## Seven-axis robot arm for parcel handling

**Who and why**
- A national postal operator buys by framework tender. It needs seven-axis articulated arms to lift trays and parcels out of roll cages beside sorting machines.
- Aisles are narrow: the elbow must move aside while the tool stays still.
- Volume: 400 arms a year.

**Performance**
- Payload 20 kg, gripper included, centred up to 100 mm ahead of the tool face and 80 mm off its axis.
- Reach at least 950 mm from shoulder to tool face.
- Base and tool turn at least ±160°; base at 110°/s or more, tool at 350°/s or more.
- Repeatability ±0.15 mm.
- Holds its load when power fails, and knows its position on restart.

**Size and mass**
- At most 140 kg, and 1,700 mm tall when upright.
- Floor space 450 × 320 mm, mating plugs excluded.
- The last 400 mm must enter a cage window 250 mm square.

**Must fit**
- Existing plinths: four M12 anchors on a 240 mm square.
- Grippers to ISO 9409-1-63-4-M6.
- A separate drive cabinet, three-phase 200 V.
- At the tool: two air lines for 4 mm hose, 24 V at 2 A and four signal wires. Nothing that a parcel can catch.

**Use**
- Indoors behind guards, 5 to 40 °C, paper dust, damp wiping.
- Two shifts, 250 days a year.
- The operator's own staff do routine service in place with hand tools, and replace a failed joint drive on site within one working day.

**Cost and making**
- Works cost at most €22,000 without cabinet, since the tender price is fixed for four years.
- Made by a precision machinery builder. Tooling for any one piece: at most €15,000. Fitters work with hand tools and a small press.

# The design

## What 20 kg asks of each joint

The worst case is the arm stretched level. I choose 490 mm from shoulder to elbow, 420 mm to the wrist and 180 mm to the tool face: 1,090 mm of reach. The payload's centre, 80 mm off the tool's axis, is then up to 1.20 m out.

- Shoulder: 20 × 9.81 × 1.20 = 235 N m, plus about 45 kg of arm centred 0.50 m out (an estimate, to be weighed), 221 N m. Total about 455 N m.
- Elbow: 20 × 9.81 × 0.71 + 18.6 × 9.81 × 0.32 = 198 N m, with 18.6 kg estimated beyond the elbow.
- Wrist bend: 57 N m from the payload at 0.29 m, plus 4 N m for the hand: 61 N m.
- Tool turn: 20 × 9.81 × 0.08 = 16 N m.

The upper-arm roll can see the elbow's load, and the forearm roll the wrist's. The base turn's motor lifts nothing and only accelerates the arm; its bearing carries all that stands above it.

## Keeping the elbow free and the wrist narrow

Six joints fix the elbow once the tool's pose is set, so the seventh goes into the upper arm as a roll. Roll and bend joints alternate, and neighbouring axes cross without offset.

| Choice | Taken | Weighed | Why it loses |
|---|---|---|---|
| Link shape | L-shaped, arm on one side | fork round each bend joint | the second arm adds a 2 mm gap and a 5 mm wall to the wrist's 197 mm, needs its own bearing and lies over the cover that gives access to the cables |
| Lines | through the joints | hose pack outside | its loops catch parcels |
| Drives | hollow unit in each joint | remote motors with belts | belts must turn corners at crossing axes and fill the path the cables need |
| Link making | sand casting | milling from solid | the L link alone needs a block of 322 × 216 × 173 mm, about 32 kg |

Pressure die casting would break the €15,000 tooling limit. Sand casting suits 400 of each piece a year.

## One actuator, four sizes

±0.15 mm at 1.20 m is 26 arc seconds at the shoulder. That calls for gearing without backlash, so every joint has a strain wave reducer with its own cross-roller bearing. The load sets the size; at the base turn it is a tilting moment on the bearing, not a torque on the motor:

| Joints | Load, N m | Next smaller unit here lasts at | Chosen size, ratio | Lasting / peak, N m |
|---|---|---|---|---|
| Base, shoulder | 455 | 278 | 45, 120:1 | 523 / 1,070 |
| Upper-arm roll, elbow | 198 | 83 | 32, 120:1 | 278 / 459 |
| Forearm roll, wrist bend | 61 | 36 | 25, 80:1 | 83 / 178 |
| Tool turn | 16 | – | 20, 50:1 | 36 / 73 |

At the shoulder the reducer sets the limit, as the motor gives 6.8 × 120 × 0.8 = 653 N m. In the other sizes the motor sets it, as in 2.9 × 120 × 0.8 = 278 N m. Four sizes for seven joints serve the cost aim, as does one encoder a joint.

From the load side come reducer, motor, brake and encoder, all round one hollow shaft. The circular spline is the output, so the shoulder motor turns 121 times for each turn of the joint: 2,620 rpm at 130°/s. Lifting the load takes 455 / (120 × 0.8) = 4.7 N m, or 1.3 kW at that speed, from a 2 kW motor.

Every joint has a spring-applied brake. The shoulder's holds 8.5 N m where 455 / 120 = 3.8 N m is needed. Elbow, wrist and tool have 3.6, 1.6 and 1.1 N m for 1.7, 0.8 and 0.3 N m.

The wave generator's plug is rigid and must run within 0.02 mm of the gear's axis. Half of its 0.01 mm play and half of the flexspline's 0.02 mm add up to 0.015 mm. The frame's bearing seats and gear spigot are therefore turned in one clamping.

## Getting the lines through

The bundle that enters the base bore reaches 16.6 mm from its middle. The fixed tube there has a 45 mm bore, which leaves 5.9 mm all round. The other tubes have bores of 30, 18 and 14.5 mm, the last with a PTFE sleeve.

The harness is held on both sides of each joint and twists in between. At the base, 180° over at least 0.55 m is 327° a metre. At the tool, 180° over about 0.45 m is 400°. The forearm roll is the tightest: 180° over about 0.36 m is 500°. The torsion cable is good for 540°.

Air and signals end in an insert that comes out at the front of the tool flange, with the reducer closed.

## Castings, rings and bolts

Links are A356 with trunk walls of 8 mm at the shoulder down to 5 mm at the wrist. One core forms the hollow. A cover shuts each open side, which gives access to ties and plugs.

The arm stands over part of the bolt circle on the S and E links, so each takes ten output screws of the twelve places. Six are sunk in the nose and four lie in line with the open arm, all in reach of a straight driver. To hold 1.5 times peak torque by friction, each M8 on S needs 1.5 × 1,070 / (10 × 0.07 × 0.15) = 15.3 kN, about half the proof load of class 10.9. At the forearm roll a separate ring is bolted to the reducer first, and the R link then to the ring.

For the base I allow the shoulder's 1,070 N m plus 1 kN of inertia force at shoulder height. Tilted across the diagonal, the far anchor then sees (1,070 + 1,000 × 0.41) / (2 × 0.17) = 4.4 kN. The buyer has still to confirm that the plinths hold it. The base is cast iron, as its mass costs no joint torque.

| Pieces | Material | Process | What it asks of the shape |
|---|---|---|---|
| Base | cast iron | sand cast, milled | 1.5° draft, cored body |
| Six links | A356, treated to T6 | sand cast, milled, drilled | even walls, bosses that can be fed |
| Six covers | A356 | sand cast, milled | 3° draft, 4 mm wall |
| Base ring, tool flange | steel C45 | turned, milled, drilled | round forms |
| Forearm ring, wrist ring | 6061-T6 | turned, milled, drilled | round forms |
| Motor frames, rear caps, disc hubs | 6061-T6 | turned, drilled | seats cut together |
| Hollow shafts, cable tubes | 42CrMo4 | turned, induction hardened, ground | seats in rising steps on the shaft |
| Rotor yokes, bearing spacers | C45 | turned, ground | yoke bore broached for a key |
| Connector plate | S235 | laser cut, tapped | flat |
| Battery lid, cable brackets | DC01 | laser cut, three brackets tapped | flat |
| Gaskets | NBR | cut from sheet | flat |
| Encoder boards | FR4 | four layers | parts on one side |

Bought: reducers, frameless motors, brakes, encoder discs and read heads, bearings, seals, connectors, tool insert, battery and fasteners.

## Building up and taking apart

1. Each actuator is built on the bench and closed by three screws, so it is fitted as one unit.
2. Base, base ring, then actuators and links go on in turn from base to tool, with the harness threaded through each bore.
3. The tool insert, connector plate, plugs and the links' ties follow. The joints are set to zero with a gauge in reamed holes, and the covers close the arm.

Grease ways serve all seven reducers from outside, two to each: one to fill and one to vent. At five joints they lie opposite. In the forearm ring and the tool flange, screws, pins and dowels leave only two radii free, 60° and 90° apart. These two joints get their grease in two halves and are run in between, with nobody inside the guards, so that the wave generator carries it round.

## Check against the brief

| Target | Verdict |
|---|---|
| 20 kg at the stated offset | met on lasting torque at every joint; bearing moment ratings to be confirmed by the supplier (with the arm level, the payload alone tilts the upper-arm roll with 20 × 9.81 × 0.95 = 186 N m), link stiffness and fatigue to be tested |
| Reach 950 mm | met, 1,090 mm |
| Elbow moves with the tool still | met by the seventh joint |
| Turns ±160° | met without hard stops, ±180° at base and tool; with them ±160° must remain |
| 110 and 350°/s | rated 130 and 400°/s; to be tested under load |
| ±0.15 mm | to be tested |
| Holds without power, knows position | brakes met by sizing; a battery keeps the turn counts, so its cells need replacing |
| 140 kg | 120 kg, to be weighed |
| 1,700 mm tall | met, 1,500 mm |
| Floor 450 × 320 mm | met, 384 × 280 mm |
| 250 mm window | met with the wrist straight, 197 mm across at its widest |
| Plinth, gripper face, tool lines | met in fit: 14 mm holes on the 240 mm square, four M6 on 63 mm, two air ways and six 3 A contacts below the tool face; anchor pull open |
| 200 V cabinet | met; its amplifiers must give up to 571 Hz (3,428 rpm at the upper-arm roll and elbow, 10 pole pairs) |
| 5 to 40 °C, dust, wiping | seals and gaskets fitted; to be tested |
| Two shifts | reducer and cable life to be worked out from the duty cycle, then tested |
| Hand tools and small press | missed: front bearing, frame and rotor are fitted at 80 to 90 °C and the stator's epoxy sets at 100 °C, so the builder needs an oven, or these fits must change |
| Routine service in place | met, as plugs, battery and the grease ways of all seven reducers are reached from outside with hand tools |
| Drive replaced in a day | to be tested; the base drive is the hard case, as everything above it and the harness must come off |
| €22,000; €15,000 tooling | not costed, quotes must settle both before release; castings, shared actuator sizes and single encoders serve it |

Only the controller limits the travel: there are no hard stops, and a control fault could tear the harness or drive the arm into its guards. This need is missed. Before release every joint needs a hard stop that catches it at full speed and load; at base, forearm roll and tool it may take some of the ±180°, but must leave ±160° at base and tool. That is still nearly a full sweep, so the guards must stand beyond it or be strong enough to stop the arm. Two things have to be worked out for each stop: where it fits across the seam without catching a parcel, and what buffer takes up the energy of arm and rotor before the reducer is overloaded.

Other weak spots stay open:
- The tool motor's copper would carry an estimated 18 A/mm² at rated torque. The load asks 0.4 of its 0.9 N m, so 8 A/mm², but it needs a heat run, and a longer stack if it gets too hot.
- The tool socket's M20×1 thread engages for less than 3 mm. Its hold against a pull on the plug has to be worked out, and the thread lengthened if that falls short.
- The screw bosses of the L, E, R and B links must be sectioned on the first castings, and fed better if porous.

design.py (build123d, millimetres) builds the pieces and their assembly, and ends with product, the parts list, where each made piece names the folder of its shop programs. Its other words: bodies: what moves as one, the first standing still; joins: how the copies of a body hold; joints: a tree, each at 0 in the pose drawn; couples: gears, screws, belts and cables; cables: drawn only; order: each copy with the way it comes from, and how far; show: about six seconds of the product at work; stands: false if it is held, hung or bolted down; mounted: what a wall, door or bench holds; yearly: how many are made in a year; spec: the ratings, loads, sizes and flows of such a product; drives: what moves each axis; tools: tool points with their payload. Part 1 of 4:

FILE: design.py
"""Seven-axis handling arm, 20 kg payload: cast links with domed covers, and a hollow actuator in every joint."""
import math
from bisect import bisect
from collections import defaultdict
from dataclasses import dataclass
from functools import cache
from itertools import accumulate

from build123d import *


# ---------------------------------------------------------------- axes
SHOULDER_HEIGHT, UPPER_ARM, FOREARM, HAND = 410, 490, 420, 180
POSE = dict(S=20, L=-11, E=-27, U=-24, R=55, B=-44, T=0)  # degrees from upright
RANGE = dict(S=180, L=110, E=170, U=130, R=180, B=110, T=180)  # each way from upright
SPEED = dict(S=130, L=130, E=170, U=170, R=200, B=200, T=400)  # degrees a second
RATIO = dict(S=120, L=120, E=120, U=120, R=80, B=80, T=50)
PAYLOAD = 20

# ---------------------------------------------------------------- fits and threads
FIT, PILOT_FIT = 0.04, 0.1  # play of a seat in an actuator, and of a pilot in a casting, taken off the shaft
SPLINE_PLAY, GLASS_GAP = 0.1, 0.2  # play of a brake's disc on its splines, and of a glass disc, which is centred optically before its glue sets
PRESS, BOND = (0.015, 0.02), 0.03  # a front bearing or a rotor is this tight on its ground seat (m5), and a bearing in its frame (N7), small and large; play of a bonded seat
REAR_PRESS = 0.01  # the rear bearing on its seat (k5); both bearings have C3 clearance
PLUG_FIT, GEAR_FIT = 0.01, 0.02  # play of the wave generator on the shaft (ground, h5) and of the flexspline on the frame (fine turned, h6): the rigid plug stands 0.015 off the gear's axis at most, where 0.02 is allowed
STATOR_BOND = 0.06  # play of a stator, filled with heat-conducting epoxy that sets at 100 C: the cooler frame grips it, and the bond is never in tension below that
LEAD = 0.5  # lead-in chamfer
EDGE_BREAK = 0.4  # cut edges that a hand meets; on the base and the links it is milled but not drawn
LIP_SQUEEZE, SEAL_PRESS = 0.13, 0.2  # of a lip seal's section; oversize of its rubber rim
LIP_ANGLE = 25  # of the cone over which a lip seal goes on
SEAM = 2  # gap between two links
# Metric coarse threads and ISO 4762 heads: pitch, tap drill, clearance hole, head, key
THREAD = {2.5: (0.45, 2.05, 2.9, 4.5, 2), 3: (0.5, 2.5, 3.4, 5.5, 2.5), 4: (0.7, 3.3, 4.5, 7, 3), 5: (0.8, 4.2, 5.5, 8.5, 4), 6: (1, 5, 6.6, 10, 5), 8: (1.25, 6.8, 9, 13, 6), 10: (1.5, 8.5, 11, 16, 8)}
WASHER = {6: (11, 1.6, 7.4), 8: (15, 1.6, 9.5)}  # captive washers of ISO 7092 size under the heads that bear on a casting: outside, thickness, hole in the casting


@dataclass(frozen=True)
class Ring:
    """Screws on a bolt circle."""
    pcd: float
    count: int
    m: float
    length: float
    start: float = 0
    skip: tuple = ()
    dowels: tuple = ()  # a dowel stands after each of these screws; they are not opposite, so that the parts go together one way only

    @property
    def points(self):
        return [polar(self.pcd / 2, self.start + 360 * k / self.count) for k in range(self.count) if k not in self.skip]

    @property
    def dowel_points(self):
        return [polar(self.pcd / 2, self.start + 360 * (k + 0.5) / self.count) for k in self.dowels]


def polar(radius, angle):
    return radius * math.cos(math.radians(angle)), radius * math.sin(math.radians(angle))


# ---------------------------------------------------------------- actuators
@dataclass(frozen=True)
class Board:
    """An encoder board, with the slit disc and the hub that go with it."""
    name: str
    inner: float  # radii of the board
    outer: float
    screw_radius: float
    disc: float  # diameters of the slit disc
    disc_bore: float
    hub: float

    screws = property(lambda b: [polar(b.screw_radius, angle) for angle in BOARD_SCREWS])


WIDE_BOARD = Board("wide", 36, 52, 48, 86, 62, 68)
NARROW_BOARD = Board("narrow", 20, 32, 28.5, 49, 33, 38)
LEAD_ANGLE = 40  # the motor's leads leave the cap here, and the encoder's in the mirrored place
BOARD_SPAN, BOARD_SCREWS, HEAD_ANGLE = (80, 280), (90, 270), 110  # degrees round the shaft
TURN_MAGNET, MAGNET_HOLE = (3, 2), 3.1  # two in each encoder hub, one with north outward and one with south, by which the board counts turns
BOARD_T, BOARD_LIFT, DISC_GAP, DISC_T = 1.6, 2, 4.4, 1
HEAD_W, HEAD_H, HEAD_REACH = 7, 8, 4  # the read head's fork
COLLAR_T, COLLAR_STEP, PLUG_WEB = 6, 1.5, 4  # the shaft's collar and the wave plug on it
BRAKE_GAP, BRAKE_FLANGE, BRAKE_TEETH, AIR_GAP, WALL_Z = 0.05, 3, 18, 0.4, 2
DUST_GAP, DUST_LIP = 0.3, 4  # the labyrinth between brake and encoder: gap round the shaft, and its length
CAP_WALL, CAP_PILOT, TUBE_FLANGE, FRAME_PILOT = 4, 1, 2, 10
STATOR_STEP, WINDING_GAP = 1, 2  # the shoulder that a stator stops on; air between its end turns and the earthed frame
LEAD_PLAY, POST_HOLE, GROMMET_HOLE, GROMMET_RIM = 0.5, 5, 8, 1  # play of the motor's lead in the brake; the encoder's grommet has the smallest hole
BRAKE_LEAD, ENCODER_LEAD = 1.5, 3.5  # flying leads; the motor's goes by its size
SOCKET_EAR, SOCKET_PEG = (4.8, -8), 2.5  # where a socket's screw stands; the hole for its peg
SOCKET_BACK, SOCKET_MOUTH, PLUG_DEPTH, PLUG_END, LATCH = -5, 9, 7, 16, 0.5  # along a plug's way in; overlap of its latch
SPACER_T, SET_M, NOSE = 1.5, 3, 3
LOCK_M, LOCK_LENGTH, LOCK_DOG, LOCK_DEPTH = 4, 6, (2.5, 2), 1.8  # the stator's ISO 4028 screw; its dog point, and the depth of that in the stator
HOLD_START, CLOCK_ANGLE = 60, 120  # degrees: the screws that close an actuator, and the dowel that clocks it in its housing


@dataclass(frozen=True)
class Plug:
    """A size of keyed, latching connector; the two on one actuator differ in size."""
    name: str
    width: float
    height: float
    rating: str


HEAVY = Plug("Heavy power", 21, 13, "5.7 mm pitch 600 V 23 A")
POWER = Plug("Power", 12, 8, "3 mm pitch 600 V 12.5 A")
LIGHT = Plug("Light power", 11, 6, "2.5 mm pitch 250 V 5 A")
SIGNAL = Plug("Encoder", 9, 6.5, "2 mm pitch 125 V 3 A")


@dataclass(frozen=True)
class Actuator:
    """One size of hollow actuator. z runs toward the output, from the face that sits on the housing."""
    size: int
    dia: float  # strain wave gear of the hat type, with its cross-roller bearing
    mount: Ring
    hold: tuple  # thread and length of the three screws that keep the reducer on the frame
    out_dia: float
    output: Ring
    dowel: int
    spline: float
    plug: float
    wave_w: float
    wave: Ring
    hat_t: float
    roller: float
    ring_top: float
    out_z: float
    flange_t: float  # motor frame
    body: float
    hub: float
    rear: Ring
    bearing: tuple  # number, bore, outside, width
    span: float
    seal: tuple  # outside, width
    bore: float
    key: tuple  # width, height, depth in the shaft, length
    stator: float  # frameless motor
    rotor: float
    yoke: float
    stack: float
    winding: float
    iron: tuple  # width of a tooth, depth of the iron behind the slots
    brake: tuple  # thickness of end plate, disc, armature and field core
    tube: tuple  # outside, inside, and the depth a side of its lead-in for the seals (ISO 6194)
    tube_seal: tuple  # outside, width
    cord: float  # O-rings
    web: float  # wall of the link on the output
    board: Board
    motor: str
    torque: float
    lead: float  # the motor's lead of four FEP cores
    grams: tuple  # of the parts of reducer, motor and brake
    boss: float = 0  # the tube's outer seal lies this far inside the reducer
    cap: float = 18  # height of the rear cap; the last is lower, for room where its lines bend into the tube

    shaft = property(lambda a: a.bearing[1])
    journal = property(lambda a: a.shaft + PRESS[a.shaft > 30])
    keyed = property(lambda a: a.shaft - 0.2)  # bore of rotor yoke and brake hub
    yoke_seat = property(lambda a: a.keyed + PRESS[a.shaft > 30])
    rear_dia = property(lambda a: a.body - 0.4)  # frame, brake and cap behind the pilot
    shoulder = property(lambda a: a.shaft + (a.bearing[2] - a.shaft) / 4)
    collar = property(lambda a: a.wave.pcd + 2 * a.wave.m + 1)
    hat_z = property(lambda a: a.flange_t + a.hat_t)
    spigot_z = property(lambda a: a.hat_z - 1.5)
    roller_z = property(lambda a: (a.hat_z + a.ring_top) / 2)
    heads_z = property(lambda a: a.ring_top + a.mount.m + 1.5)
    wave_z = property(lambda a: a.out_z - 3 - a.wave_w)
    front_z = property(lambda a: a.wave_z - COLLAR_T - COLLAR_STEP)  # outer faces of the two bearings
    back_z = property(lambda a: a.front_z - 2 * a.bearing[3] - a.span)
    seal_z = property(lambda a: a.front_z - a.bearing[3] - 2 - a.seal[1])
    stack_z = property(lambda a: -a.winding)
    motor_z = property(lambda a: -2 * a.winding - a.stack)
    brake_z = property(lambda a: a.motor_z - 2)
    lining_z = property(lambda a: a.brake_z - a.brake[0] - BRAKE_GAP)
    armature_z = property(lambda a: a.lining_z - a.brake[1] - BRAKE_GAP)
    core_z = property(lambda a: a.armature_z - a.brake[2])  # released, the armature lies on the field core
    field_z = property(lambda a: a.core_z - a.brake[3])
    cap_z = property(lambda a: a.field_z + CAP_PILOT)
    frame_z = property(lambda a: a.cap_z + BRAKE_FLANGE)
    brake_hub_z = property(lambda a: a.core_z - 4)
    board_z = property(lambda a: a.field_z - BOARD_LIFT)
    disc_z = property(lambda a: a.board_z - BOARD_T - DISC_GAP)
    rear_z = property(lambda a: a.field_z - a.cap)
    tube_z = property(lambda a: a.out_z - a.boss + a.tube_seal[1] + 1)
    cone_z = property(lambda a: a.tube_z - 2)  # the tube's lead-in begins past the outer seal's lip
    tip_z = property(lambda a: a.cone_z + round(a.tube[2] / math.tan(math.radians(LIP_ANGLE)), 1))
    hub_z = property(lambda a: a.field_z - 0.5)
    tail = property(lambda a: a.shaft - 2)  # the shaft's end, under the encoder hub
    tail_z = property(lambda a: a.disc_z - DISC_T)
    spigot = property(lambda a: a.tube_seal[0] + 2)
    nose_z = property(lambda a: a.wave_z + NOSE)
    key_z = property(lambda a: (a.brake_hub_z + 2, a.brake_hub_z + 2 + a.key[3]))
    lock_z = property(lambda a: a.stack_z - a.stack / 2)
    grommet = property(lambda a: math.ceil(a.lead + 4))  # the cap's hole for the leads of motor and brake
    beside = property(lambda a: (a.lead + BRAKE_LEAD) / 2 + 0.25)  # the brake's lead from the motor's
    lead_x = property(lambda a: (a.stator - a.grommet - 1) / 2)
    lining = property(lambda a: 2 * a.lead_x - a.lead - 3)  # diameter of the brake's disc and coil, inside the lead
    lead_points = property(lambda a: [polar(a.lead_x, LEAD_ANGLE), polar(a.board.screw_radius, 180 - LEAD_ANGLE)])  # motor and brake, then encoder
    output_hole = property(lambda a: WASHER[a.output.m][2] if a.output.m in WASHER else THREAD[a.output.m][2])  # wide enough for a back-facing cutter
    hold_ring = property(lambda a: Ring(a.mount.pcd, 3, *a.hold, HOLD_START))
    clock_at = property(lambda a: polar(a.mount.pcd / 2, CLOCK_ANGLE))
    tube_ring = property(lambda a: Ring(a.tube[0] + 8, 3, 2.5, 6, 30))
    dowel_at = property(lambda a: polar(a.output.pcd / 2, 90))
    face_ring = property(lambda a: a.spline + 2 * a.cord + 2)  # mean diameters of the O-rings
    hat_ring = property(lambda a: a.out_dia + 2 * a.cord + 2)
    pilot_groove = property(lambda a: (a.body - round(3.1 * a.cord) / 2, -4 - 1.3 * a.cord, -4))  # its diameter and its two walls
    output_seal = property(lambda a: (a.out_dia + 4 * a.cord + 1, 2 * a.cord + 2))  # outside, width
    bearing_seat = property(lambda a: a.bearing[2] - PRESS[a.bearing[2] > 50])
    grease_m = property(lambda a: 8 if a.size > 25 else 6)  # the grease ways in the web of the link on the output: thread, bore, height, and their mouths over the wave bearing
    grease_way = property(lambda a: a.grease_m - 2)
    grease_z = property(lambda a: a.out_z + (a.web + SPOT) / 2)
    grease_points = property(lambda a: pair(a.spline - 12))
    out_pilot = property(lambda a: a.out_dia + PILOT_FIT - FIT)  # the bore that takes the bought output ring


A45 = Actuator(45, 190, Ring(180, 18, 6, 60, 10), (5, 45), 158, Ring(140, 12, 8, 25, 15), 6, 116, 86, 18, Ring(70, 6, 4, 10), 6, 6, 50, 63,
               14, 164, 90, Ring(157, 3, 3, 30, 90), (6812, 60, 78, 10), 28, (72, 8), 52, (6, 4, 2, 32), 150, 110, 102, 22, 7, (8, 5), (3, 3.3, 4.1, 17.5),
               (50, 45, 1.75), (58, 4), 2, 12, WIDE_BOARD, "2 kW 6.8 N m 10 A", 6.8, 6.5,
               ((600, 1880, 290, 2860, 660), (1060, 1180, 220), (1320, 1050, 420, 250, 120)))
A32 = Actuator(32, 142, Ring(132, 12, 5, 50, 15), (4, 35), 114, Ring(100, 12, 6, 20, 15), 5, 83, 62, 14, Ring(52, 6, 3, 8), 4.5, 4.5, 39, 49,
               11, 120, 67, Ring(114, 3, 3, 30, 90), (6809, 45, 58, 7), 22, (55, 7), 37, (5, 3, 1.5, 25), 108, 82, 76, 18, 6, (6, 3.6), (2.5, 2.8, 3.1, 13.5),
               (35, 30, 1.5), (42, 4), 1.5, 10, WIDE_BOARD, "0.9 kW 2.9 N m 5 A", 2.9, 5,
               ((305, 980, 118, 1160, 235), (430, 400, 100), (620, 280, 150, 90, 80)))
A25 = Actuator(25, 110, Ring(102, 12, 4, 40, 15), (3, 30), 88, Ring(77, 12, 4, 16, 15), 4, 64, 48, 11, Ring(37, 4, 3, 8, 45), 3.5, 3.5, 31, 40,
               9, 92, 49, Ring(87, 3, 2.5, 30, 90), (6806, 30, 42, 7), 14, (38, 5), 24, (3, 3, 1.5, 22), 82, 61, 56, 15, 5, (4.4, 2.8), (2, 2.3, 2.6, 11.5),
               (22, 18, 1.25), (28, 4), 1, 8, NARROW_BOARD, "0.4 kW 1.3 N m 2.6 A", 1.3, 4,
               ((160, 460, 55, 560, 120), (225, 175, 50), (345, 100, 75, 35, 50)))
A20 = Actuator(20, 90, Ring(84, 12, 3, 35, 15), (3, 25), 72, Ring(62, 8, 4, 12, 22.5), 3, 51, 39, 9, Ring(31, 4, 2.5, 8, 45), 3, 2.5, 27, 34,
               8, 76, 43, Ring(71, 3, 2.5, 30, 90), (6805, 25, 37, 7), 10, (33, 4), 20, (3, 3, 1.3, 18), 66, 52, 48, 14, 4, (3.4, 2), (2, 2.3, 2.1, 9.5),
               (18, 14.5, 1), (24, 3), 1, 10, NARROW_BOARD, "0.3 kW 0.9 N m 2 A", 0.9, 4,
               ((100, 275, 22, 340, 58), (124, 50, 32), (208, 26, 35, 17, 41)), boss=4, cap=16)
ACTUATOR = dict(S=A45, L=A45, E=A32, U=A32, R=A25, B=A25, T=A20)
PILOT_LENGTH, SKIRT_GAP = 20, 1.5  # the bore that centres an actuator; room round a reducer
DOWEL_DEPTH, DOWEL_RUN, DOWEL_GRIP, DOWEL_PLAY = 5, 0.6, 0.02, 0.1  # a dowel's length in each part; its hole is that much deeper and tighter, and that much wider in a motor frame
ZERO_GRIP, ZERO_PLAY = 0.01, 0.02  # of the two dowels that tie a ring with zero holes to the part that it stands for
TUBE_MOUTH = 2  # chamfer where the harness enters a tube

# ---------------------------------------------------------------- links and covers
BEND_SEAT = 4  # a bend actuator sits this far past the middle plane of the arm
RIM, CORNER = 2.5, 8  # white rim round a cover; corners of a cover's square end
GASKET_SHEET, GASKET_T, GASKET_W = 1.5, 1.2, 5  # gaskets as cut and as squeezed, and their width
COVER_WALL, COVER_SEAT, COVER_INSET, COVER_M, COVER_SCREW, NOTCH = 4, 5, 6.5, 4, 14, 12
BOSS, BOSS_DEPTH, SPOT = 9, 14, 1.5  # screw bosses and their depth in a housing (in the other links they stand on the web), and the depth of spot faces
ARM_EDGE = 9  # radius of the arm's inner edges
SKIRT_FILLET = 3  # inside a link, where the arm's walls run into the skirt round a reducer
PAD, PAD_SLOT = (28, 13, 1.2), (20, 5.5, 1.5)  # the pads that mark an axis's zero, and their slots: length, width, height or depth
MARK, WRIST_MARK, MARK_BACK = (4, 4.5), (3, 3), 11  # reamed holes for the gauge that bridges a seam at zero: diameter, depth; how far from the seam
HUB_SLOT, HUB_SLOT_X = (32, 5.5, 2), 222  # on the S link's hub, under the cover
GREASE_PAD = (26, 16, 2)  # the raised pad round a grease plug on a head: length, width, height
GREASE_PITCH, GREASE_SINK, GREASE_HOLE, DRILL_POINT = 1, 1, 4, 0.6  # a taper plug's pitch and the depth of its countersink; the hole into the reducer; a drill's point over its radius
ACCESS_WALL = 3.5  # round the screws that are sunk in the nose of a link
BRACKET_T, BRACKET_X, BRACKET_EDGE, BRACKET_SCREW = 1.9, (-12, 9), 6, 10
TIE_W, TIE_T, BUNDLE_T = 4.8, 1.2, 13


@dataclass(frozen=True)
class Bracket:
    """A strap across an arm. The harness is tied to its middle, and an actuator's two sockets lie beside that; the base's has none."""
    name: str
    screws: float  # half their distance
    bundle: float  # half its width
    thick: float = BUNDLE_T
    sides: tuple = (1, -1)  # that have a socket

    holes = property(lambda b: [(0, -b.screws), (0, b.screws)])
    sockets = property(lambda b: (b.bundle + b.screws + 1) / 2)
    socket_screws = property(lambda b: [(SOCKET_EAR[1], side * b.sockets + SOCKET_EAR[0]) for side in b.sides])


LONG, MIDDLE, SHORT = Bracket("long", 54, 23), Bracket("middle", 41, 12), Bracket("short", 28, 7.5)
STRAP = Bracket("base", 25, 15.5, 17, ())


@dataclass(frozen=True)
class Link:
    """A link in its own frame: the bend axis is Z, with the cover on top, and the roll axis is X.
    A housing has a bend actuator in its head and stands on a roll output; the others hang on a bend output and have a roll actuator in their hub."""
    name: str
    housing: bool
    bend: Actuator
    roll: Actuator
    head: float  # radius
    face: float  # height of the cover's seat
    end: float  # x of the hub's end
    hub: tuple  # its outline: (radius, distance from the end)
    trunk: tuple  # rows: x, half width, bottom, top, fullness, height of the widest line
    arm: tuple  # the cover's outline: half width, length, radius of the waist; the arm's underside
    dome: tuple  # the cover's height at the axis, at the waist and at the end; length of its flat
    screws: tuple  # degrees from the arm, round the cover's head
    waist_screws: tuple  # x of more pairs along its sides
    bracket: Bracket
    way: tuple  # x of the bracket, of the harness's bend under the cover, and of its bend into the hub
    wall: float
    edge: float  # chamfer of the head at its seam
    blend: float  # radius between arm and trunk

    under = property(lambda k: -BEND_SEAT if k.housing else BEND_SEAT + SEAM)  # the head's inner face
    web_z = property(lambda k: BEND_SEAT + k.bend.out_z + k.bend.web)
    floor_x = property(lambda k: k.end + SEAM - k.roll.out_z - k.roll.web)
    bracket_holes = property(lambda k: [(k.way[0], y) for _, y in k.bracket.holes])
    # S and E stand right on a roll output. Six of its screws are sunk in the nose, and four stand in line with the open arm;
    # the arm's corners stand over the other two places, which stay empty. Ten hold 1.5 times the peak torque by friction. The holes in the nose let a straight driver in
    hub_screws = property(lambda k: [(x, y) for x, y in k.roll.output.points if not 0 < y < k.roll.output.pcd / 4] if k.name in "SE" else [])
    nose_screws = property(lambda k: [(x, y) for x, y in k.hub_screws if y < 0])


S_SEAT, E_SEAT, R_SEAT = 150, 216, 222  # roll actuators: above the floor, the shoulder and the elbow
T_SEAT = HAND - A20.web - A20.out_z
FOREARM_RING, FOREARM_TOP, FOREARM_SPIGOT, FOREARM_SCREW = 128, A25.out_z + A25.web, 4, 20
R_FLANGE = 8
S_LINK = Link("S", True, A45, A45, 98, 92, SHOULDER_HEIGHT - S_SEAT - SEAM, ((105, 0), (105, 52), (103, 59), (88, 73)),
              ((50, 66, 10, 84, 3, 42), (78, 68, 6, 88, 3, 40), (105, 68, 2, 89, 3, 34), (112, 70, -12, 89, 2.6, 28), (119, 76, -58, 89, 2.3, 16), (128, 86, -87, 90, 2.2, 5), (141, 95, -97, 90, 2.1, 0), (154, 99, -99, 90, 2.1, 0), (204, 99, -99, 90, 2.1, 0)),
              (68, 180, 120, 24), (36, 29, 25, 44), (62, 118, 180), (), LONG, (98, 128, 160), 8, 2, 10)
L_LINK = Link("L", False, A45, A32, 106, 95, E_SEAT, ((78, 0), (78, 24), (73, 34)),
              ((60, 68, 12, 88, 3, 42), (80, 68, 12, 90, 3, 38), (103, 67, 12, 90, 3, 32), (108, 68, -2, 90, 2.8, 26), (114, 70, -42, 88, 2.4, 16), (123, 73, -67, 84, 2.2, 6), (138, 75, -75, 80, 2, 0), (160, 75, -75, 76, 2, 0), (200, 75, -75, 75, 2, 0)),
              (65, 162, 120, 17), (36, 30, 26, 44), (62, 122, 180), (), LONG, (88, 127, 127), 8, 4, 10)
E_LINK = Link("E", True, A32, A32, 76, 80, UPPER_ARM - E_SEAT - SEAM, ((81, 0), (81, 44), (75, 58)),
              ((36, 52, 8, 72, 3, 36), (60, 54, 5, 76, 3, 36), (94, 55, 0, 76, 3, 32), (116, 58, -14, 77, 2.6, 26), (142, 66, -46, 77, 2.2, 14), (168, 74, -72, 77, 2, 2), (188, 77, -77, 77, 2, 0), (232, 77, -77, 77, 2, 0)),
              (55, 208, 120, 22), (31, 25, 22, 46), (82, 148), (120,), MIDDLE, (78, 118, 185), 7, 2, 10)
U_LINK = Link("U", False, A32, A25, 88, 80, R_SEAT, ((64, 0), (64, 22), (60, 30)),
              ((44, 58, 12, 72, 3, 36), (64, 58, 12, 76, 3, 36), (88, 56, 9, 76, 3, 32), (108, 55, -8, 75, 2.6, 26), (134, 57, -38, 72, 2.3, 14), (158, 60, -58, 67, 2, 4), (178, 62, -62, 63, 2, 0), (208, 62, -62, 62, 2, 0)),
              (50, 180, 300, 17), (33, 26, 22, 42), (70, 130, 180), (), MIDDLE, (84, 112, 140), 7, 4, 10)
R_LINK = Link("R", True, A25, A25, 61, 70, FOREARM - R_SEAT - FOREARM_TOP, ((63, 0), (63, R_FLANGE), (52, R_FLANGE), (52, 12), (47, 19)),
              ((28, 39, 7, 62, 3, 30), (48, 40, 4, 66, 3, 30), (70, 41, 0, 66, 3, 26), (88, 43, -14, 65, 2.6, 20), (106, 47, -37, 62, 2.3, 11), (122, 49, -48, 57, 2, 3), (134, 50, -50, 52, 2, 0), (146, 50, -50, 50, 2, 0)),
              (41, 132, 100, 13), (28, 25, 22, 32), (72, 145), (), SHORT, (72, 94, 128), 5, 1.5, 5)
B_LINK = Link("B", False, A25, A20, 63, 68, T_SEAT, ((56, 0), (56, 12), (53, 15), (46, 20)),
              ((32, 41, 14, 60, 3, 32), (46, 42, 12, 64, 3, 30), (62.5, 43, 9, 64, 3, 26), (64.5, 45, -4, 64, 2.9, 20), (67, 46, -31, 64, 2.7, 12), (72, 47, -44, 63, 2.3, 6), (86, 48, -48, 60, 2, 3), (104, 48, -48, 52, 2, 0), (128, 48, -48, 48, 2, 0)),
              (42, 84, 100, 12), (29, 26, 23, 22), (95, 180), (), SHORT, (40, 70, 70), 5, 1.5, 4)
LINKS = (S_LINK, L_LINK, E_LINK, U_LINK, R_LINK, B_LINK)
COVER_SIDE = dict(S=-1, L=1, E=1, U=-1, R=-1, B=1)  # along y, with the arm upright
R_RING = Ring(116, 12, 4, 14, skip=(2, 3, 4), dowels=(6, 11))  # the R link's flange on the forearm ring; the arm stands over three places
T_RING = Ring(103, 12, 3, 14, dowels=(0, 5))  # the wrist ring on the B link; turned round for a straight driver
WRIST_RING, WRIST_SEAT = ((56, 0), (56, 9), (50, 19), (50, A20.ring_top)), 7

# ---------------------------------------------------------------- base
FOOT, FOOT_T, FOOT_R, ANCHORS, ANCHOR_HOLE, ANCHOR_SEAT = 280, 18, 20, 240, 14, 26  # four M12 anchors
PINS, PIN_HOLE = ((-60, -133), (60, 133)), 8
# Four eye bolts DIN 580 M10 (230 kg each) go into the foot, for ropes of 3 m to one hook, with the arm upright and S at 90 degrees. In service, cap screws keep these threads clean.
LIFT_AT, LIFT_M, LIFT_SCREW = (92, 123), 10, 16
EARTH_AT, EARTH_INSIDE, EARTH_M, EARTH_SEAT, LUG = (56, -132), (18, -70), 5, 12, (10, 1, 16)  # earth studs on the foot and inside; a lug's width, thickness and length
EARTH_SCREW, EARTH_WASHERS = 12, ((10, 1), (9, 1.2))  # its length; outside and thickness of its plain washer and of the serrated spring washer that locks it
BASE_WAY, BASE_STRAP, BASE_LOOP = 35.5, (45, -28), 34  # height of the harness in the base, place of its bracket, and radius of its slack loop
BODY, BODY_CORNER, BODY_TOP, BASE_DRAFT, BASE_PAD = 248, 54, 96, 1.5, 3
BASE_WALL, BASE_FLOOR, BASE_ROOF = 15, 20, 22
BOX_X, BOX_W, BOX_TOP, BOX_RIM = (126, 217), 200, 150, 14
BOX_FRONT, BOX_SOCKETS = 139, ((-4, 90), (16, 90))  # the inside of the box's front wall, and y and z of the S sockets on it
WINDOW = (150, 24, 126)  # in the back of the box: width, bottom, top
BASE_RING = Ring(220, 16, 8, 25, 11.25, dowels=(0, 7))
BASE_RING_D, BASE_RING_T, NECK, BASE_PILOT, BASE_SPIGOT = 238, 11, 202, 190, 5
DOWEL_SLOT = 9  # length of the ring's slot for its second dowel; it points at the first, so that their distance is free and the zero is kept
PLATE, PLATE_Z, PLATE_T, PLATE_SCREW = (184, 140), 75, 4.76, 12  # the connector plate
PLATE_SCREWS = [(u, v) for u in (-84, 0, 84) for v in (-63, 0, 63) if u or v]
# MIL-DTL-5015 flange sockets, shells 36, 28 and 14S: place on the plate, thread, rear, flange, screw pitch, screw
CONNECTORS = {"Power connector": ((-40, -22), 57.2, 52.4, 63.5, 49.2, 4), "Encoder connector": ((40, -22), 44.5, 41.3, 50.8, 39.7, 3), "User connector": ((-8, 32), 22.2, 19, 30.2, 23, 3)}
CONNECTOR_DEPTH, CONNECTOR_FLANGE, CONNECTOR_GASKET = 14, 3, (1, 0.8)  # its gasket free and squeezed
AIR_PORTS, AIR_THREAD, AIR_HEX = ((-40, 32), (-62, 32)), 12, 14
BATTERY_AT, BATTERY, BATTERY_PITCH, LID, LID_T, LID_PITCH = (44, 31), (44, 32, 18), 34, (64, 44), 1.9, 55
# ISO 9409-1-63-4-M6: rim, recess and its depth, pin hole
TOOL_RIM, TOOL_RECESS, TOOL_RECESS_DEPTH, TOOL_PIN = 80, 40, 6, 6
TOOL_RING = Ring(63, 4, 6, 0, 45)
TOOL_SINK, TOOL_COUNTERBORE = 4.4, 8
TOOL_BOSS, TOOL_THREAD, TOOL_HEAD = 29, 20, (24, 1.5)  # the boss behind the flange; the M20x1 thread of the socket in it, and the recess for its head
# The socket's insert, from the face under the socket's head
INSERT_D, INSERT_COLLAR, INSERT_RING = 13.5, (15.5, -1.2, -0.2), (14.6, 16.4, 0.8)  # its body; its collar's seat and two faces; the snap ring's bore, outside and thickness
SNAP_GAP = 4  # between the ring's ends; closed, it passes between the insert's body and the socket's mouth
GLAND_THREAD, GLAND_Z, GLAND_BUSH, GLAND_SQUEEZE, BARB = (12, 0.75), (-3, -7, -20), (11, 12), 0.3, 6  # heights of the nut's face, the insert's back and the nut's mouth; the bush's diameter and length; a barb's length
USER_LINE, TOOL_WAYS = 4, {"air 1": 90, "user": 210, "air 2": 330}  # the three lines, and the angle of each in the insert
TOOL_WAY_R, TREFOIL = 2.7, 2.4  # their radius from the axis there, and where they lie together
LINER_T = 0.5  # the PTFE sleeve in the T tube


# ---------------------------------------------------------------- features
def chamfered(points):
    """An outline whose corners (u, v, c) are cut back by c."""
    out = []
    for k, p in enumerate(points):
        if len(p) == 2:
            out.append(p)
            continue
        for q in (points[k - 1], points[(k + 1) % len(points)]):
            share = p[2] / math.dist(p[:2], q[:2])
            out.append((p[0] + (q[0] - p[0]) * share, p[1] + (q[1] - p[1]) * share))
    return out


def turn(points, plane=Plane.XY, mode=Mode.ADD):
    """Revolves an outline of (radius, z) about the plane's normal."""
    with BuildSketch(Plane(plane.origin, plane.x_dir, -plane.y_dir)) as outline:
        Polygon(*chamfered(points), align=None)
    return revolve(outline.sketch, Axis(plane.origin, plane.z_dir), mode=mode)


def band(inner, outer, z0, z1, lead=0):
    """The outline of a plain ring, by its diameters."""
    edge = (lead,) if lead else ()
    bore = edge if inner else ()
    return [(inner / 2, z0, *bore), (outer / 2, z0, *edge), (outer / 2, z1, *edge), (inner / 2, z1, *bore)]


def rods(points, dia, z0, z1, plane=Plane.XY, mode=Mode.SUBTRACT):
    """Plain holes, or pins, between two heights."""
    with Locations(plane), Locations(*[(x, y, (z0 + z1) / 2) for x, y in points]):
        Cylinder(dia / 2, abs(z1 - z0), mode=mode)


def break_mouths(points, dia, z):
    """Breaks the edges of holes in the top face at z."""
    with Locations(*[(x, y, z - EDGE_BREAK) for x, y in points]):
        Cone(dia / 2, dia / 2 + EDGE_BREAK, EDGE_BREAK, align=(Align.CENTER, Align.CENTER, Align.MIN), mode=Mode.SUBTRACT)


def run_on(m):
    """How much deeper than its thread a blind hole is drilled."""
    return 1.6 * THREAD[m][0]


def tapped(points, m, z, depth, plane=Plane.XY):
    """Blind tapped holes from the face at z; the depth has the sign of their way."""
    rods(points, m, z - math.copysign(1, depth), z + depth, plane)
    rods(points, THREAD[m][1], z, z + depth + math.copysign(run_on(m), depth), plane)


def thread_depth(m, length, grip):
    """The thread under a screw that passes grip of other parts."""
    return length - grip + 2 * THREAD[m][0]


def slab(sketch, plane, z0, z1, mode=Mode.ADD, taper=0):
    return extrude(plane.offset(z0) * sketch, z1 - z0, dir=plane.z_dir, taper=taper, mode=mode)


# ---------------------------------------------------------------- sculpted bodies
def section(x, half, z0, z1, n, mid, slope):
    """The outline across X: n is 2 for an ellipse and 3 for a full one; it leans in from its widest line by the draft."""
    edges = []
    for high in (z1 - mid, z0 - mid):
        if abs(high) < 1e-6:
            edges.append(Edge.make_line((x, half, mid), (x, -half, mid)))
            continue
        lean = min(slope * abs(high), 0.6 * half)
        turns = [k * math.pi / 400 for k in range(401)]
        rise = [math.sin(t) ** (2 / n) if 0 < k < 400 else 0 for k, t in enumerate(turns)]
        fine = [Vector(x, (half - lean * r) * math.copysign(abs(math.cos(t)) ** (2 / n), math.cos(t)), mid + high * r) for t, r in zip(turns, rise)]
        run = [0, *accumulate((b - a).length for a, b in zip(fine, fine[1:]))]
        spots = [(bisect(run, s := run[-1] * k / 12) - 1, s) for k in range(1, 12)]
        points = [fine[0], *(fine[i] + (fine[i + 1] - fine[i]) * ((s - run[i]) / (run[i + 1] - run[i])) for i, s in spots), fine[-1]]
        ways = [Vector(0, -lean, way * high).normalized() * (run[-1] / 12) for way in (1, -1)]
        edges.append(Edge.make_spline(points, ways, parameters=list(range(13)), scale=False))
    return Wire(edges)


def even(rows, count):
    """Rows at even steps, on curves that pass through the given ones and never overshoot them."""
    steps = [math.hypot(b[0] - a[0], max(abs(v - u) for u, v in zip(a[1:4], b[1:4]))) for a, b in zip(rows, rows[1:])]
    rates = [[(v - u) / h for u, v in zip(a, b)] for a, b, h in zip(rows, rows[1:], steps)]
    slopes = [rates[0], *([2 * p * q / (p + q) if p * q > 0 else 0 for p, q in zip(a, b)] for a, b in zip(rates, rates[1:])), rates[-1]]
    out = []
    for i in range(count):
        s, k = i * sum(steps) / (count - 1), 0
        while k < len(steps) - 1 and s > steps[k]:
            s, k = s - steps[k], k + 1
        t, h = s / steps[k], steps[k]
        out.append([(1 + 2 * t) * (1 - t) ** 2 * a + t * (1 - t) ** 2 * h * p + t * t * (3 - 2 * t) * b + t * t * (t - 1) * h * q for a, b, p, q in zip(rows[k], rows[k + 1], slopes[k], slopes[k + 1])])
    return out


def body(rows, draft=0, count=30):
    """A smooth solid along X through rows of (x, half width, bottom, top, fullness, height of the widest line)."""
    return Solid.make_loft([section(*row, math.tan(math.radians(draft))) for row in even(rows, count)])


# ---------------------------------------------------------------- the keyhole outline of arm, gasket and cover
def keyhole_sizes(k, grow):
    """Head radius, half width, length and waist radius, and x of the waist's centre."""
    head, half, length, waist = k.head - RIM + grow, k.arm[0] + grow, k.arm[1] + grow, k.arm[2] - grow
    return head, half, length, waist, math.sqrt((head + waist) ** 2 - (half + waist) ** 2)


def half_width(k, x, grow=0):
    head, half, _, waist, centre = keyhole_sizes(k, grow)
    if x < centre * head / (head + waist):
        return math.sqrt(head ** 2 - x ** 2)
    return half + waist - math.sqrt(waist ** 2 - max(centre - x, 0) ** 2)


def keyhole(k, grow=0, crown=0):
    """The outline, grown all round; crown bows its square end, as draft."""
    head, half, length, waist, centre = keyhole_sizes(k, grow)
    x = centre * head / (head + waist)
    y, between = half_width(k, x, grow), (x + centre) / 2
    with BuildSketch() as outline:
        with BuildLine():
            ThreePointArc((x, y), (-head, 0), (x, -y))
            for side in (1, -1):
                ThreePointArc((x, side * y), (between, side * half_width(k, between, grow)), (centre, side * half))
                Line((centre, side * half), (length, side * half))
            Polyline((length, half), *([(length + crown, 0)] if crown else []), (length, -half))
        make_face()
        fillet([v for v in outline.vertices() if abs(v.X - length) < 0.01], max(CORNER + grow, 4))
    return outline.sketch


def cover_screws(k):
    """Where each screw stands, and the way its notch opens."""
    corner = (k.arm[1] - COVER_INSET - 2, k.arm[0] - COVER_INSET, 90)
    one_side = [(*polar(k.head - RIM - COVER_INSET, angle), angle) for angle in k.screws]
    one_side += [(x, half_width(k, x, -COVER_INSET), 90) for x in k.waist_screws] + [corner]
    return one_side + [(x, -y, -angle) for x, y, angle in one_side if angle != 180]


def cover_holes(k):
    return [(x, y) for x, y, _ in cover_screws(k)]


# ---------------------------------------------------------------- covers
DOME_STEPS = (0.12, 0.2, 0.3, 0.4, 0.5, 0.6, 0.7, 0.8, 0.87, 0.93, 0.97, 0.99)
COVER_FULLNESS, COVER_DRAFT, COVER_STOCK = 2.8, 3, 1.5


def cover_rows(k, wall, bottom):
    head, half, length, _, centre = keyhole_sizes(k, -wall)
    crown, waist, tail = (h - wall - bottom for h in k.dome[:3])
    rows = [(-head * math.sqrt(1 - f * f), head * f, crown * (1 - (1 - f * f) ** (COVER_FULLNESS / 2)) ** (1 / COVER_FULLNESS)) for f in DOME_STEPS]
    rows += [(x, half_width(k, x, -wall), waist + (crown - waist) * (1 + math.cos(math.pi * x / centre)) / 2) for x in (centre * i / 8 for i in range(9))]
    corner = CORNER - wall / 2
    rows += [(length - corner * (1 - math.sin(t)), half - corner * (1 - math.cos(t)), tail - corner * (1 - math.cos(t))) for t in map(math.radians, (0, 25, 50, 70))]
    return [(x, w, bottom, bottom + h, COVER_FULLNESS, bottom) for x, w, h in rows]


def cover_flat(k, wall):
    """The plane of the sloping flat at the square end."""
    length, run = k.arm[1], k.dome[3]
    drop = k.dome[2] - COVER_SEAT - 4
    return Plane((length, 0, k.dome[2] - drop), z_dir=(drop, 0, run)).offset(-wall)


def cover_dome(k, wall=0):
    """The outside, down to the rim's stock; with a wall, the room inside."""
    with BuildPart() as dome:
        add(body(cover_rows(k, wall, -COVER_STOCK - bool(wall)), COVER_DRAFT, 36))
        split(bisect_by=cover_flat(k, wall), keep=Keep.BOTTOM)
        split(bisect_by=Plane((k.arm[1] - wall - 0.6, 0, 0), z_dir=(1, 0, math.tan(math.radians(COVER_DRAFT)))), keep=Keep.BOTTOM)
    return dome.part


def cover_hollow(k):
    """With a boss behind each notch."""
    room = cover_dome(k, COVER_WALL)
    with BuildPart() as hollow:
        add(room)
        with Locations(*[(x, y, -4) for x, y in cover_holes(k)]):
            Cone(NOTCH / 2 + 2.6, NOTCH / 2 + 4.4, k.dome[0], align=(Align.CENTER, Align.CENTER, Align.MIN), mode=Mode.SUBTRACT)
    return hollow.part


def make_cover(k):
    dome, hollow = cover_dome(k), cover_hollow(k)
    with BuildPart() as cover:
        add(dome)
        add(hollow, mode=Mode.SUBTRACT)
        split(bisect_by=Plane.XY, keep=Keep.TOP)
        with BuildSketch(Plane.XY.offset(COVER_SEAT)):
            for x, y, angle in cover_screws(k):
                with Locations(Location((x, y), angle) * Pos(NOTCH, 0)):
                    SlotCenterToCenter(2 * NOTCH, NOTCH)
        extrude(amount=k.dome[0], mode=Mode.SUBTRACT)
        rods(cover_holes(k), THREAD[COVER_M][2], -1, COVER_SEAT + 1)
    return cover.part


def gasket_outline(k):
    outer, inner = keyhole(k), keyhole(k, -GASKET_W)
    with BuildSketch() as outline:
        add(outer)
        add(inner, mode=Mode.SUBTRACT)
        with Locations(*cover_holes(k)):
            Circle(BOSS / 2)
            Circle(THREAD[COVER_M][2] / 2, mode=Mode.SUBTRACT)
    return outline.sketch


def make_flat(outline, thickness):
    with BuildPart() as flat:
        extrude(outline, thickness)
    return flat.part


def make_gasket(k):
    return make_flat(gasket_outline(k), GASKET_SHEET)


# ---------------------------------------------------------------- joint faces, in an actuator's frame
def mount_depth(a):
    return thread_depth(a.mount.m, a.mount.length, a.ring_top)


def cut_seat(a, plane, length=PILOT_LENGTH + 1):
    """The pilot bore, the tapped ring and the dowel's hole that take an actuator."""
    turn([(0, 1), (a.body / 2 + LEAD + 1, 1), (a.body / 2, -LEAD), (a.body / 2, -length), (0, -length)], plane, Mode.SUBTRACT)
    tapped(a.mount.points, a.mount.m, 0, -mount_depth(a), plane)
    cut_clock_hole(a, plane)


def cut_clock_hole(a, plane=Plane.XY):
    rods([a.clock_at], a.dowel - DOWEL_GRIP, 1, -DOWEL_DEPTH - DOWEL_RUN, plane)


def cut_zero_dowels(ring, a, z, way, plane=Plane.XY):
    """The blind holes for a ring's two dowels, from the face at z: tight in the part below it, and with play in the one above."""
    rods(ring.dowel_points, zero_dowel_hole(a, way), z - way, z + way * (DOWEL_DEPTH + DOWEL_RUN), plane)


def zero_dowel_hole(a, way):
    return a.dowel + (ZERO_PLAY if way > 0 else -ZERO_GRIP)


def socket_outline(a, top):
    """The skirt round a reducer, the pilot on its output ring and the seat of the tube's seal, from the mouth inward."""
    skirt, pilot, seal = a.dia / 2 + SKIRT_GAP, a.out_pilot / 2, a.tube_seal[0] / 2
    return [(skirt, SEAM, LEAD), (skirt, a.heads_z), (pilot, a.heads_z, LEAD), (pilot, a.out_z), (seal, a.out_z, LEAD), (seal, a.tube_z - 1), (seal - 2, a.tube_z - 1), (seal - 2, top)]


def cut_dowel_hole(a, plane=Plane.XY):
    rods([a.dowel_at], a.dowel - DOWEL_GRIP, a.out_z - 1, a.out_z + DOWEL_DEPTH + DOWEL_RUN, plane)


def cut_socket(a, plane, holes):
    """What a link has where it is bolted on an output."""
    top, skirt = a.out_z + a.web + SPOT + 1, a.dia / 2 + SKIRT_GAP
    turn([(0, SEAM - 1), (skirt + 2, SEAM - 1), (skirt + 2, SEAM), *socket_outline(a, top), (0, top)], plane, Mode.SUBTRACT)
    rods(holes, a.output_hole, a.out_z - 1, top, plane)
    cut_dowel_hole(a, plane)


def spot_size(m):
    return THREAD[m][3] + 3


def back_spot_size(m):
    """A washer's seat, which is cut through its own hole."""
    return {6: 11.4, 8: 15.5}[m]


def cut_marks(places, size=MARK):
    """The reamed holes that give an axis's zero."""
    for place in places:
        rods([(0, 0)], size[0], 1, -size[1], place)


def cut_slot(place, size):
    with BuildSketch() as slot:
        SlotOverall(*size[:2])
    slab(slot.sketch, place, -size[2], 1, Mode.SUBTRACT)


def round_places(radius, z, angle, along=1, apart=180):
    """Two places on a turned ring, as a rule opposite, with x along its axis."""
    return [Plane((*polar(radius, a), z), (0, 0, along), (*polar(1, a), 0)) for a in (angle, angle + apart)]


def slot_place(mark):
    """The middle of the slot that runs from a zero hole away from the seam."""
    return mark.shift_origin(mark.origin + mark.x_dir * (PAD_SLOT[0] - PAD_SLOT[1]) / 2)


# ---------------------------------------------------------------- links
def hub_end(k):
    return Plane((k.end, 0, 0), x_dir=(0, 1, 0), z_dir=(1, 0, 0))


def bend_plane(k):
    """The frame of the bend actuator, whether the link houses it or hangs on it."""
    return Plane((0, 0, -BEND_SEAT), (0, 1, 0), (0, 0, -1)) if k.housing else Plane((0, 0, BEND_SEAT), (0, -1, 0), (0, 0, 1))


def roll_plane(k):
    """The frame of the roll actuator."""
    return Plane((k.end + (FOREARM_TOP if k is R_LINK else SEAM), 0, 0), (0, -1, 0), (-1, 0, 0)) if k.housing else hub_end(k)


def link_marks(k):
    """The zero holes, in a pad at each seam and on each side; the rings carry those of the R and B hubs."""
    head = [Plane((0, side * (k.head + PAD[2]), k.under + MARK_BACK), (0, 0, 1), (0, side, 0)) for side in (1, -1)]
    hub = [Plane((k.end - MARK_BACK, side * (k.hub[0][0] + PAD[2]), 0), (-1, 0, 0), (0, side, 0)) for side in (1, -1)]
    return head + hub * (k not in (R_LINK, B_LINK))


def pad_places(k):
    return [slot_place(mark).offset(-PAD[2]) for mark in link_marks(k)]


def grease_output(k):
    """The actuator whose output carries a link, and its frame."""
    return (k.roll, roll_plane(k)) if k.housing else (k.bend, bend_plane(k))


def grease_places(k):
    """The mouths of two opposite grease ways, one to fill and one to vent: on pads on a head, flush on a hub."""
    a, plane = grease_output(k)
    radius = k.trunk[-1][1] if k.housing else k.head + GREASE_PAD[2]
    return [Plane(plane.location * place.location) for place in round_places(radius, a.grease_z, 0)] * (k is not R_LINK)


def grease_depth(k):
    a, plane = grease_output(k)
    return abs(plane.to_local_coords(grease_places(k)[0].origin).X) - abs(a.grease_points[0][0])


def grease_thread(a):
    return GREASE_SINK + a.grease_m + 2 * GREASE_PITCH


def grease_rise(k):
    """How far a hub's shoulder stands above the mouth, whose countersink runs out into it."""
    return k.hub[0][0] - k.trunk[-1][1] if k.housing else 0


def cut_grease_bores(a, places, way_dia, depth, top=1):
    """Ways from their mouths inward, with the threads and countersinks for their plugs."""
    m, core, bore, thread = a.grease_m / 2, (a.grease_m - GREASE_PITCH) / 2, way_dia / 2, grease_thread(a)
    floor = thread + 2 * GREASE_PITCH
    for place in places:
        turn([(0, top), (m + GREASE_SINK + top, top), (m, -GREASE_SINK), (m, -thread), (core, -thread), (core, -floor), (bore, -floor - DRILL_POINT * (core - bore)),
              (bore, -depth), (0, -depth - DRILL_POINT * bore)], place, Mode.SUBTRACT)

def cut_grease_ways(k):
    a, plane = grease_output(k)
    cut_grease_bores(a, grease_places(k), a.grease_way, grease_depth(k), grease_rise(k) + 1)
    rods(a.grease_points, GREASE_HOLE, a.out_z - 1, a.grease_z, plane)


RING_WAY, RING_HOLE, FOREARM_MOUTH, FLANGE_MOUTH = 3, 2.5, 26, 23.5  # grease ways in the forearm ring and the tool flange: bore, hole into the reducer, and the radius of that hole in each


def cut_ring_ways(a, places, mouth):
    """Grease ways from a turned piece's rim to holes over the wave bearing."""
    rim = places[0].origin
    cut_grease_bores(a, places, RING_WAY, math.hypot(rim.X, rim.Y) - mouth)
    rods([(place.z_dir.X * mouth, place.z_dir.Y * mouth) for place in places], RING_HOLE, a.out_z - 1, rim.Z)


HUB_SLOT_PLACE = Plane((HUB_SLOT_X, 0, S_LINK.hub[0][0]))


@cache
def link_skin(k):
    """The outside: arm and trunk with their blend, head, hub and pads."""
    arm, trunk = keyhole(k, RIM, crown=1.5), body(k.trunk)
    (radius, _), *rest = k.hub
    with BuildPart() as skin:
        slab(arm, Plane.XY, k.arm[3], k.face + 20)
        fillet(skin.edges().group_by(Axis.Z)[0], ARM_EDGE)
        add(trunk)
        fillet([e for e in skin.edges(Select.NEW) if e.center().X > k.trunk[0][0] + 1], k.blend)
        split(bisect_by=Plane.XY.offset(k.face), keep=Keep.BOTTOM)
        turn([(0, k.under), (k.head, k.under, k.edge), (k.head, k.face), (0, k.face)])
        turn([(0, 0), (radius, 0), *[(r, -back) for r, back in rest], (0, -rest[-1][1])], hub_end(k))
        for place in pad_places(k):
            with BuildSketch(place.offset(-5)):
                SlotOverall(PAD[0] + 2, PAD[1] + 2)
            extrude(amount=5 + PAD[2], taper=10)
            with BuildSketch(place.offset(PAD[2])):
                SlotOverall(*PAD_SLOT[:2])
            extrude(amount=-PAD_SLOT[2], taper=10, mode=Mode.SUBTRACT)
        for place in grease_places(k) * (not k.housing):
            with BuildSketch(place.offset(-5)):
                RectangleRounded(GREASE_PAD[1] + 2, GREASE_PAD[0] + 2, 3)
            extrude(amount=5, taper=10)
    return skin.part


def beside_skirt(k):
    """The arm's pocket below the web."""
    pocket = keyhole(k, -GASKET_W)
    with BuildSketch() as outline:
        add(pocket)
        Circle(k.head - 0.5, mode=Mode.SUBTRACT)
        fillet(outline.vertices().group_by(Axis.X)[0], SKIRT_FILLET)
    return outline.sketch


@cache
def link_room(k):
    """The cored hollow, which leaves the pilots, the web and the bosses."""
    trunk = body([(x + 0.7 * k.wall, half - k.wall, z0 + k.wall, z1 - k.wall, n, mid) for x, half, z0, z1, n, mid in k.trunk])
    pocket, floor = keyhole(k, -GASKET_W), k.arm[3] + ARM_EDGE + 1
    lower = None if k.housing else beside_skirt(k)
    stop = k.end - R_FLANGE - 2 if k is R_LINK else k.floor_x - SPOT if k.housing else k.end - PILOT_LENGTH
    low = PILOT_LENGTH - BEND_SEAT if k.housing else k.web_z + SPOT
    with BuildPart() as room:
        add(trunk)
        split(bisect_by=Plane.YZ.offset(stop), keep=Keep.BOTTOM)
        slab(pocket, Plane.XY, max(floor, low), k.face + 4)
        turn(band(0, 2 * k.head - 1, -20, low), mode=Mode.SUBTRACT)
        if k.housing:
            turn(band(0, 2 * (k.head - RIM - GASKET_W), low, k.face))
        else:
            slab(lower, Plane.XY, floor, low)
        with BuildSketch(Plane.XY.offset(k.face + 5)):
            for x, y, angle in cover_screws(k) + [(x, y, math.copysign(90, y)) for x, y in k.bracket_holes]:
                with Locations(Location((x, y), angle) * Pos(10, 0)):
                    SlotCenterToCenter(20, BOSS)
        extrude(amount=-5 - (BOSS_DEPTH if k.housing else k.face - low), mode=Mode.SUBTRACT)
        if k.nose_screws:
            with BuildSketch(roll_plane(k)):
                for x, y in k.nose_screws:
                    with Locations(Location((x, y), math.degrees(math.atan2(y, x))) * Pos(20, 0)):
                        SlotCenterToCenter(40, back_spot_size(k.roll.output.m) + 2 * ACCESS_WALL)
            extrude(amount=nose_reach(k), mode=Mode.SUBTRACT)
    return room.part


def nose_reach(k):
    """From the roll actuator's seat to the open air beyond the nose."""
    return k.end + SEAM - k.head


def wrist_depth():
    return thread_depth(T_RING.m, T_RING.length, WRIST_SEAT)

def make_link(k):
    skin, room, bend, roll = link_skin(k), link_room(k), bend_plane(k), roll_plane(k)
    with BuildPart() as link:
        add(skin)
        add(room, mode=Mode.SUBTRACT)
        tapped(cover_holes(k), COVER_M, k.face, -thread_depth(COVER_M, COVER_SCREW, COVER_SEAT + GASKET_T))
        tapped(k.bracket_holes, COVER_M, k.face, -thread_depth(COVER_M, COVER_SCREW, COVER_SEAT + GASKET_T))
        if not k.housing:
            cut_socket(k.bend, bend, k.bend.output.points)
            rods(k.bend.output.points, spot_size(k.bend.output.m), k.web_z - BEND_SEAT, k.web_z - BEND_SEAT + SPOT + 1, bend)
            cut_seat(k.roll, roll)
        else:
            cut_seat(k.bend, bend)
        if k is R_LINK:
            pilot = A25.out_dia / 2
            turn([(0, 1), (pilot + LEAD + 1, 1), (pilot, -LEAD), (pilot, -R_FLANGE - 2), (0, -R_FLANGE - 2)], hub_end(k), Mode.SUBTRACT)
            rods(R_RING.points, THREAD[R_RING.m][2], FOREARM_TOP - 1, FOREARM_TOP + R_FLANGE + 1, roll)
            cut_zero_dowels(R_RING, A25, FOREARM_TOP, 1, roll)
        elif k.housing:
            seat, spot = k.roll.out_z + k.roll.web, back_spot_size(k.roll.output.m)
            cut_socket(k.roll, roll, k.hub_screws)
            rods([p for p in k.hub_screws if p not in k.nose_screws], spot, seat, seat + SPOT + 1, roll)
            rods(k.nose_screws, spot, seat, nose_reach(k), roll)
        if k is S_LINK:
            cut_slot(HUB_SLOT_PLACE, HUB_SLOT)
        if k is B_LINK:
            tapped(T_RING.points, T_RING.m, 0, -wrist_depth(), roll)
            cut_zero_dowels(T_RING, A20, 0, -1, roll)
        if k is not R_LINK:
            cut_grease_ways(k)
        cut_marks(link_marks(k))
    return link.part


def forearm_ring_outline():
    a, top = A25, FOREARM_TOP + FOREARM_SPIGOT
    spigot = (a.out_dia - PILOT_FIT) / 2
    *bore, mouth = socket_outline(a, top)
    return [*bore, (*mouth, 1), (spigot, top, LEAD), (spigot, FOREARM_TOP), (FOREARM_RING / 2, FOREARM_TOP, 1), (FOREARM_RING / 2, SEAM, 1)]


def forearm_depth():
    return thread_depth(R_RING.m, R_RING.length, R_FLANGE)


FOREARM_MARKS = round_places(FOREARM_RING / 2, SEAM + MARK_BACK, 0)
FOREARM_WAYS = round_places(FOREARM_RING / 2, A25.out_z + 3.5, 60, apart=60)  # where the R link's flange has no screws, on both sides of the output's dowel


def make_forearm_ring():
    a = A25
    with BuildPart() as ring:
        turn(forearm_ring_outline())
        rods(a.output.points, THREAD[a.output.m][2], a.out_z - 1, FOREARM_TOP + FOREARM_SPIGOT + 1)
        cut_dowel_hole(a)
        tapped(R_RING.points, R_RING.m, FOREARM_TOP, -forearm_depth())
        cut_zero_dowels(R_RING, a, FOREARM_TOP, -1)
        cut_ring_ways(a, FOREARM_WAYS, FOREARM_MOUTH)
        for mark in FOREARM_MARKS:
            cut_slot(slot_place(mark), PAD_SLOT)
        cut_marks(FOREARM_MARKS)
    return ring.part


def wrist_ring_outline():
    first, *middle, last = WRIST_RING
    bore = A20.dia / 2 + 0.05
    return [(bore, 0, LEAD), (*first, LEAD), *middle, (*last, 1.5), (bore, last[1], LEAD)]


WRIST_SCALLOP, WRIST_MARK_ANGLE = 6.5, 45
WRIST_MARKS = round_places(WRIST_RING[-1][0], A20.ring_top - 4.5, WRIST_MARK_ANGLE)


def make_wrist_ring():
    with BuildPart() as ring:
        turn(wrist_ring_outline())
        rods(T_RING.points, THREAD[T_RING.m][2], -1, WRIST_SEAT + 1)
        rods(T_RING.points, WRIST_SCALLOP, WRIST_SEAT, A20.ring_top + 1)
        cut_zero_dowels(T_RING, A20, 0, 1)
        cut_marks(WRIST_MARKS, WRIST_MARK)
    return ring.part


TOOL_Z = A20.out_z + A20.web
TOOL_PIN_AT = (TOOL_RING.pcd / 2, 0)
TOOL_FLOOR = TOOL_Z - TOOL_RECESS_DEPTH
TOOL_SEAT = TOOL_FLOOR - TOOL_HEAD[1]
TOOL_MOUTHS = ((A20.output.points, TOOL_COUNTERBORE), (TOOL_RING.points, TOOL_RING.m), ([TOOL_PIN_AT], TOOL_PIN))  # the holes in the tool face
TOOL_MARKS = round_places(TOOL_RIM / 2, A20.out_z + 4, WRIST_MARK_ANGLE)
FLANGE_WAYS = round_places(TOOL_RIM / 2, A20.out_z + 4.5, 180, apart=90)  # the tool's pin and the output's dowel take the other two gaps between the screws


def tool_face_outline(bore):
    """From that bore through the two recesses, and down the rim."""
    head, rim = TOOL_HEAD[0] / 2, TOOL_RIM / 2 - 0.01
    return [(bore / 2, TOOL_SEAT), (head, TOOL_SEAT), (head, TOOL_FLOOR, EDGE_BREAK), (TOOL_RECESS / 2, TOOL_FLOOR), (TOOL_RECESS / 2, TOOL_Z, LEAD), (rim, TOOL_Z, 1), (rim, A20.heads_z, LEAD)]


def tool_flange_outline():
    """The pilot on the output, and the boss that holds the tube's seal behind the socket."""
    a, boss, seal = A20, TOOL_BOSS / 2, A20.tube_seal[0] / 2
    pilot, tip = a.out_pilot / 2, a.out_z - a.boss
    return [(pilot, a.heads_z, LEAD), (pilot, a.out_z), (boss, a.out_z), (boss, tip, LEAD), (seal, tip, LEAD), (seal, a.tube_z - 1), (TOOL_THREAD / 2, a.tube_z - 1), *tool_face_outline(TOOL_THREAD)]


def make_tool_flange():
    a = A20
    with BuildPart() as flange:
        turn(tool_flange_outline())
        rods(a.output.points, THREAD[a.output.m][2], a.out_z - 1, TOOL_Z)
        rods(a.output.points, TOOL_COUNTERBORE, TOOL_Z - TOOL_SINK, TOOL_Z + 1)
        rods(TOOL_RING.points, TOOL_RING.m, a.out_z - 1, TOOL_Z + 1)
        rods([TOOL_PIN_AT], TOOL_PIN, a.out_z - 1, TOOL_Z + 1)
        for points, dia in TOOL_MOUTHS:
            break_mouths(points, dia, TOOL_Z)
        cut_dowel_hole(a)
        cut_ring_ways(a, FLANGE_WAYS, FLANGE_MOUTH)
        cut_marks(TOOL_MARKS, WRIST_MARK)
    return flange.part


def bracket_outline(b):
    with BuildSketch() as outline:
        with Locations((sum(BRACKET_X) / 2, 0)):
            RectangleRounded(BRACKET_X[1] - BRACKET_X[0], 2 * (b.screws + BRACKET_EDGE), BRACKET_EDGE)
        for side in b.sides:
            with Locations((0, side * b.sockets)):
                Circle(SOCKET_PEG / 2, mode=Mode.SUBTRACT)
        with Locations(*b.holes):
            Circle(THREAD[COVER_M][2] / 2, mode=Mode.SUBTRACT)
        with Locations((0, b.bundle + TIE_T / 2), (0, -b.bundle - TIE_T / 2)):
            SlotCenterToCenter(TIE_W, 2.5, mode=Mode.SUBTRACT)
    return outline.sketch


def make_bracket(b):
    outline = bracket_outline(b)
    with BuildPart() as bracket:
        extrude(outline, BRACKET_T)
        if b.sides:
            rods(b.socket_screws, 2.5, -1, BRACKET_T + 1)
    return bracket.part


def make_tie(b):
    high = BRACKET_T + b.thick
    with BuildPart() as tie:
        with BuildSketch(Plane.YZ):
            with Locations((0, high / 2)):
                RectangleRounded(2 * (b.bundle + TIE_T), high + 2 * TIE_T, 0.1 + TIE_T)
                RectangleRounded(2 * b.bundle, high, 0.1, mode=Mode.SUBTRACT)
        extrude(amount=TIE_W / 2, both=True)
        with Locations((0, b.bundle + TIE_T + 1.5, BRACKET_T + 3)):  # its head lies on top of the bracket, where it can be pulled tight and cut
            Box(TIE_W + 2, 3.5, 6)
    return tie.part


# ---------------------------------------------------------------- base
BACK = Plane((BOX_X[1], 0, PLATE_Z), (0, 1, 0), (1, 0, 0))
ANCHOR_POINTS = [(x * ANCHORS / 2, y * ANCHORS / 2) for x in (-1, 1) for y in (-1, 1)]
LIFT_POINTS = [(x * LIFT_AT[0], y * LIFT_AT[1]) for x in (-1, 1) for y in (-1, 1)]
EARTH_STACK = sum(thick for _, thick in EARTH_WASHERS)
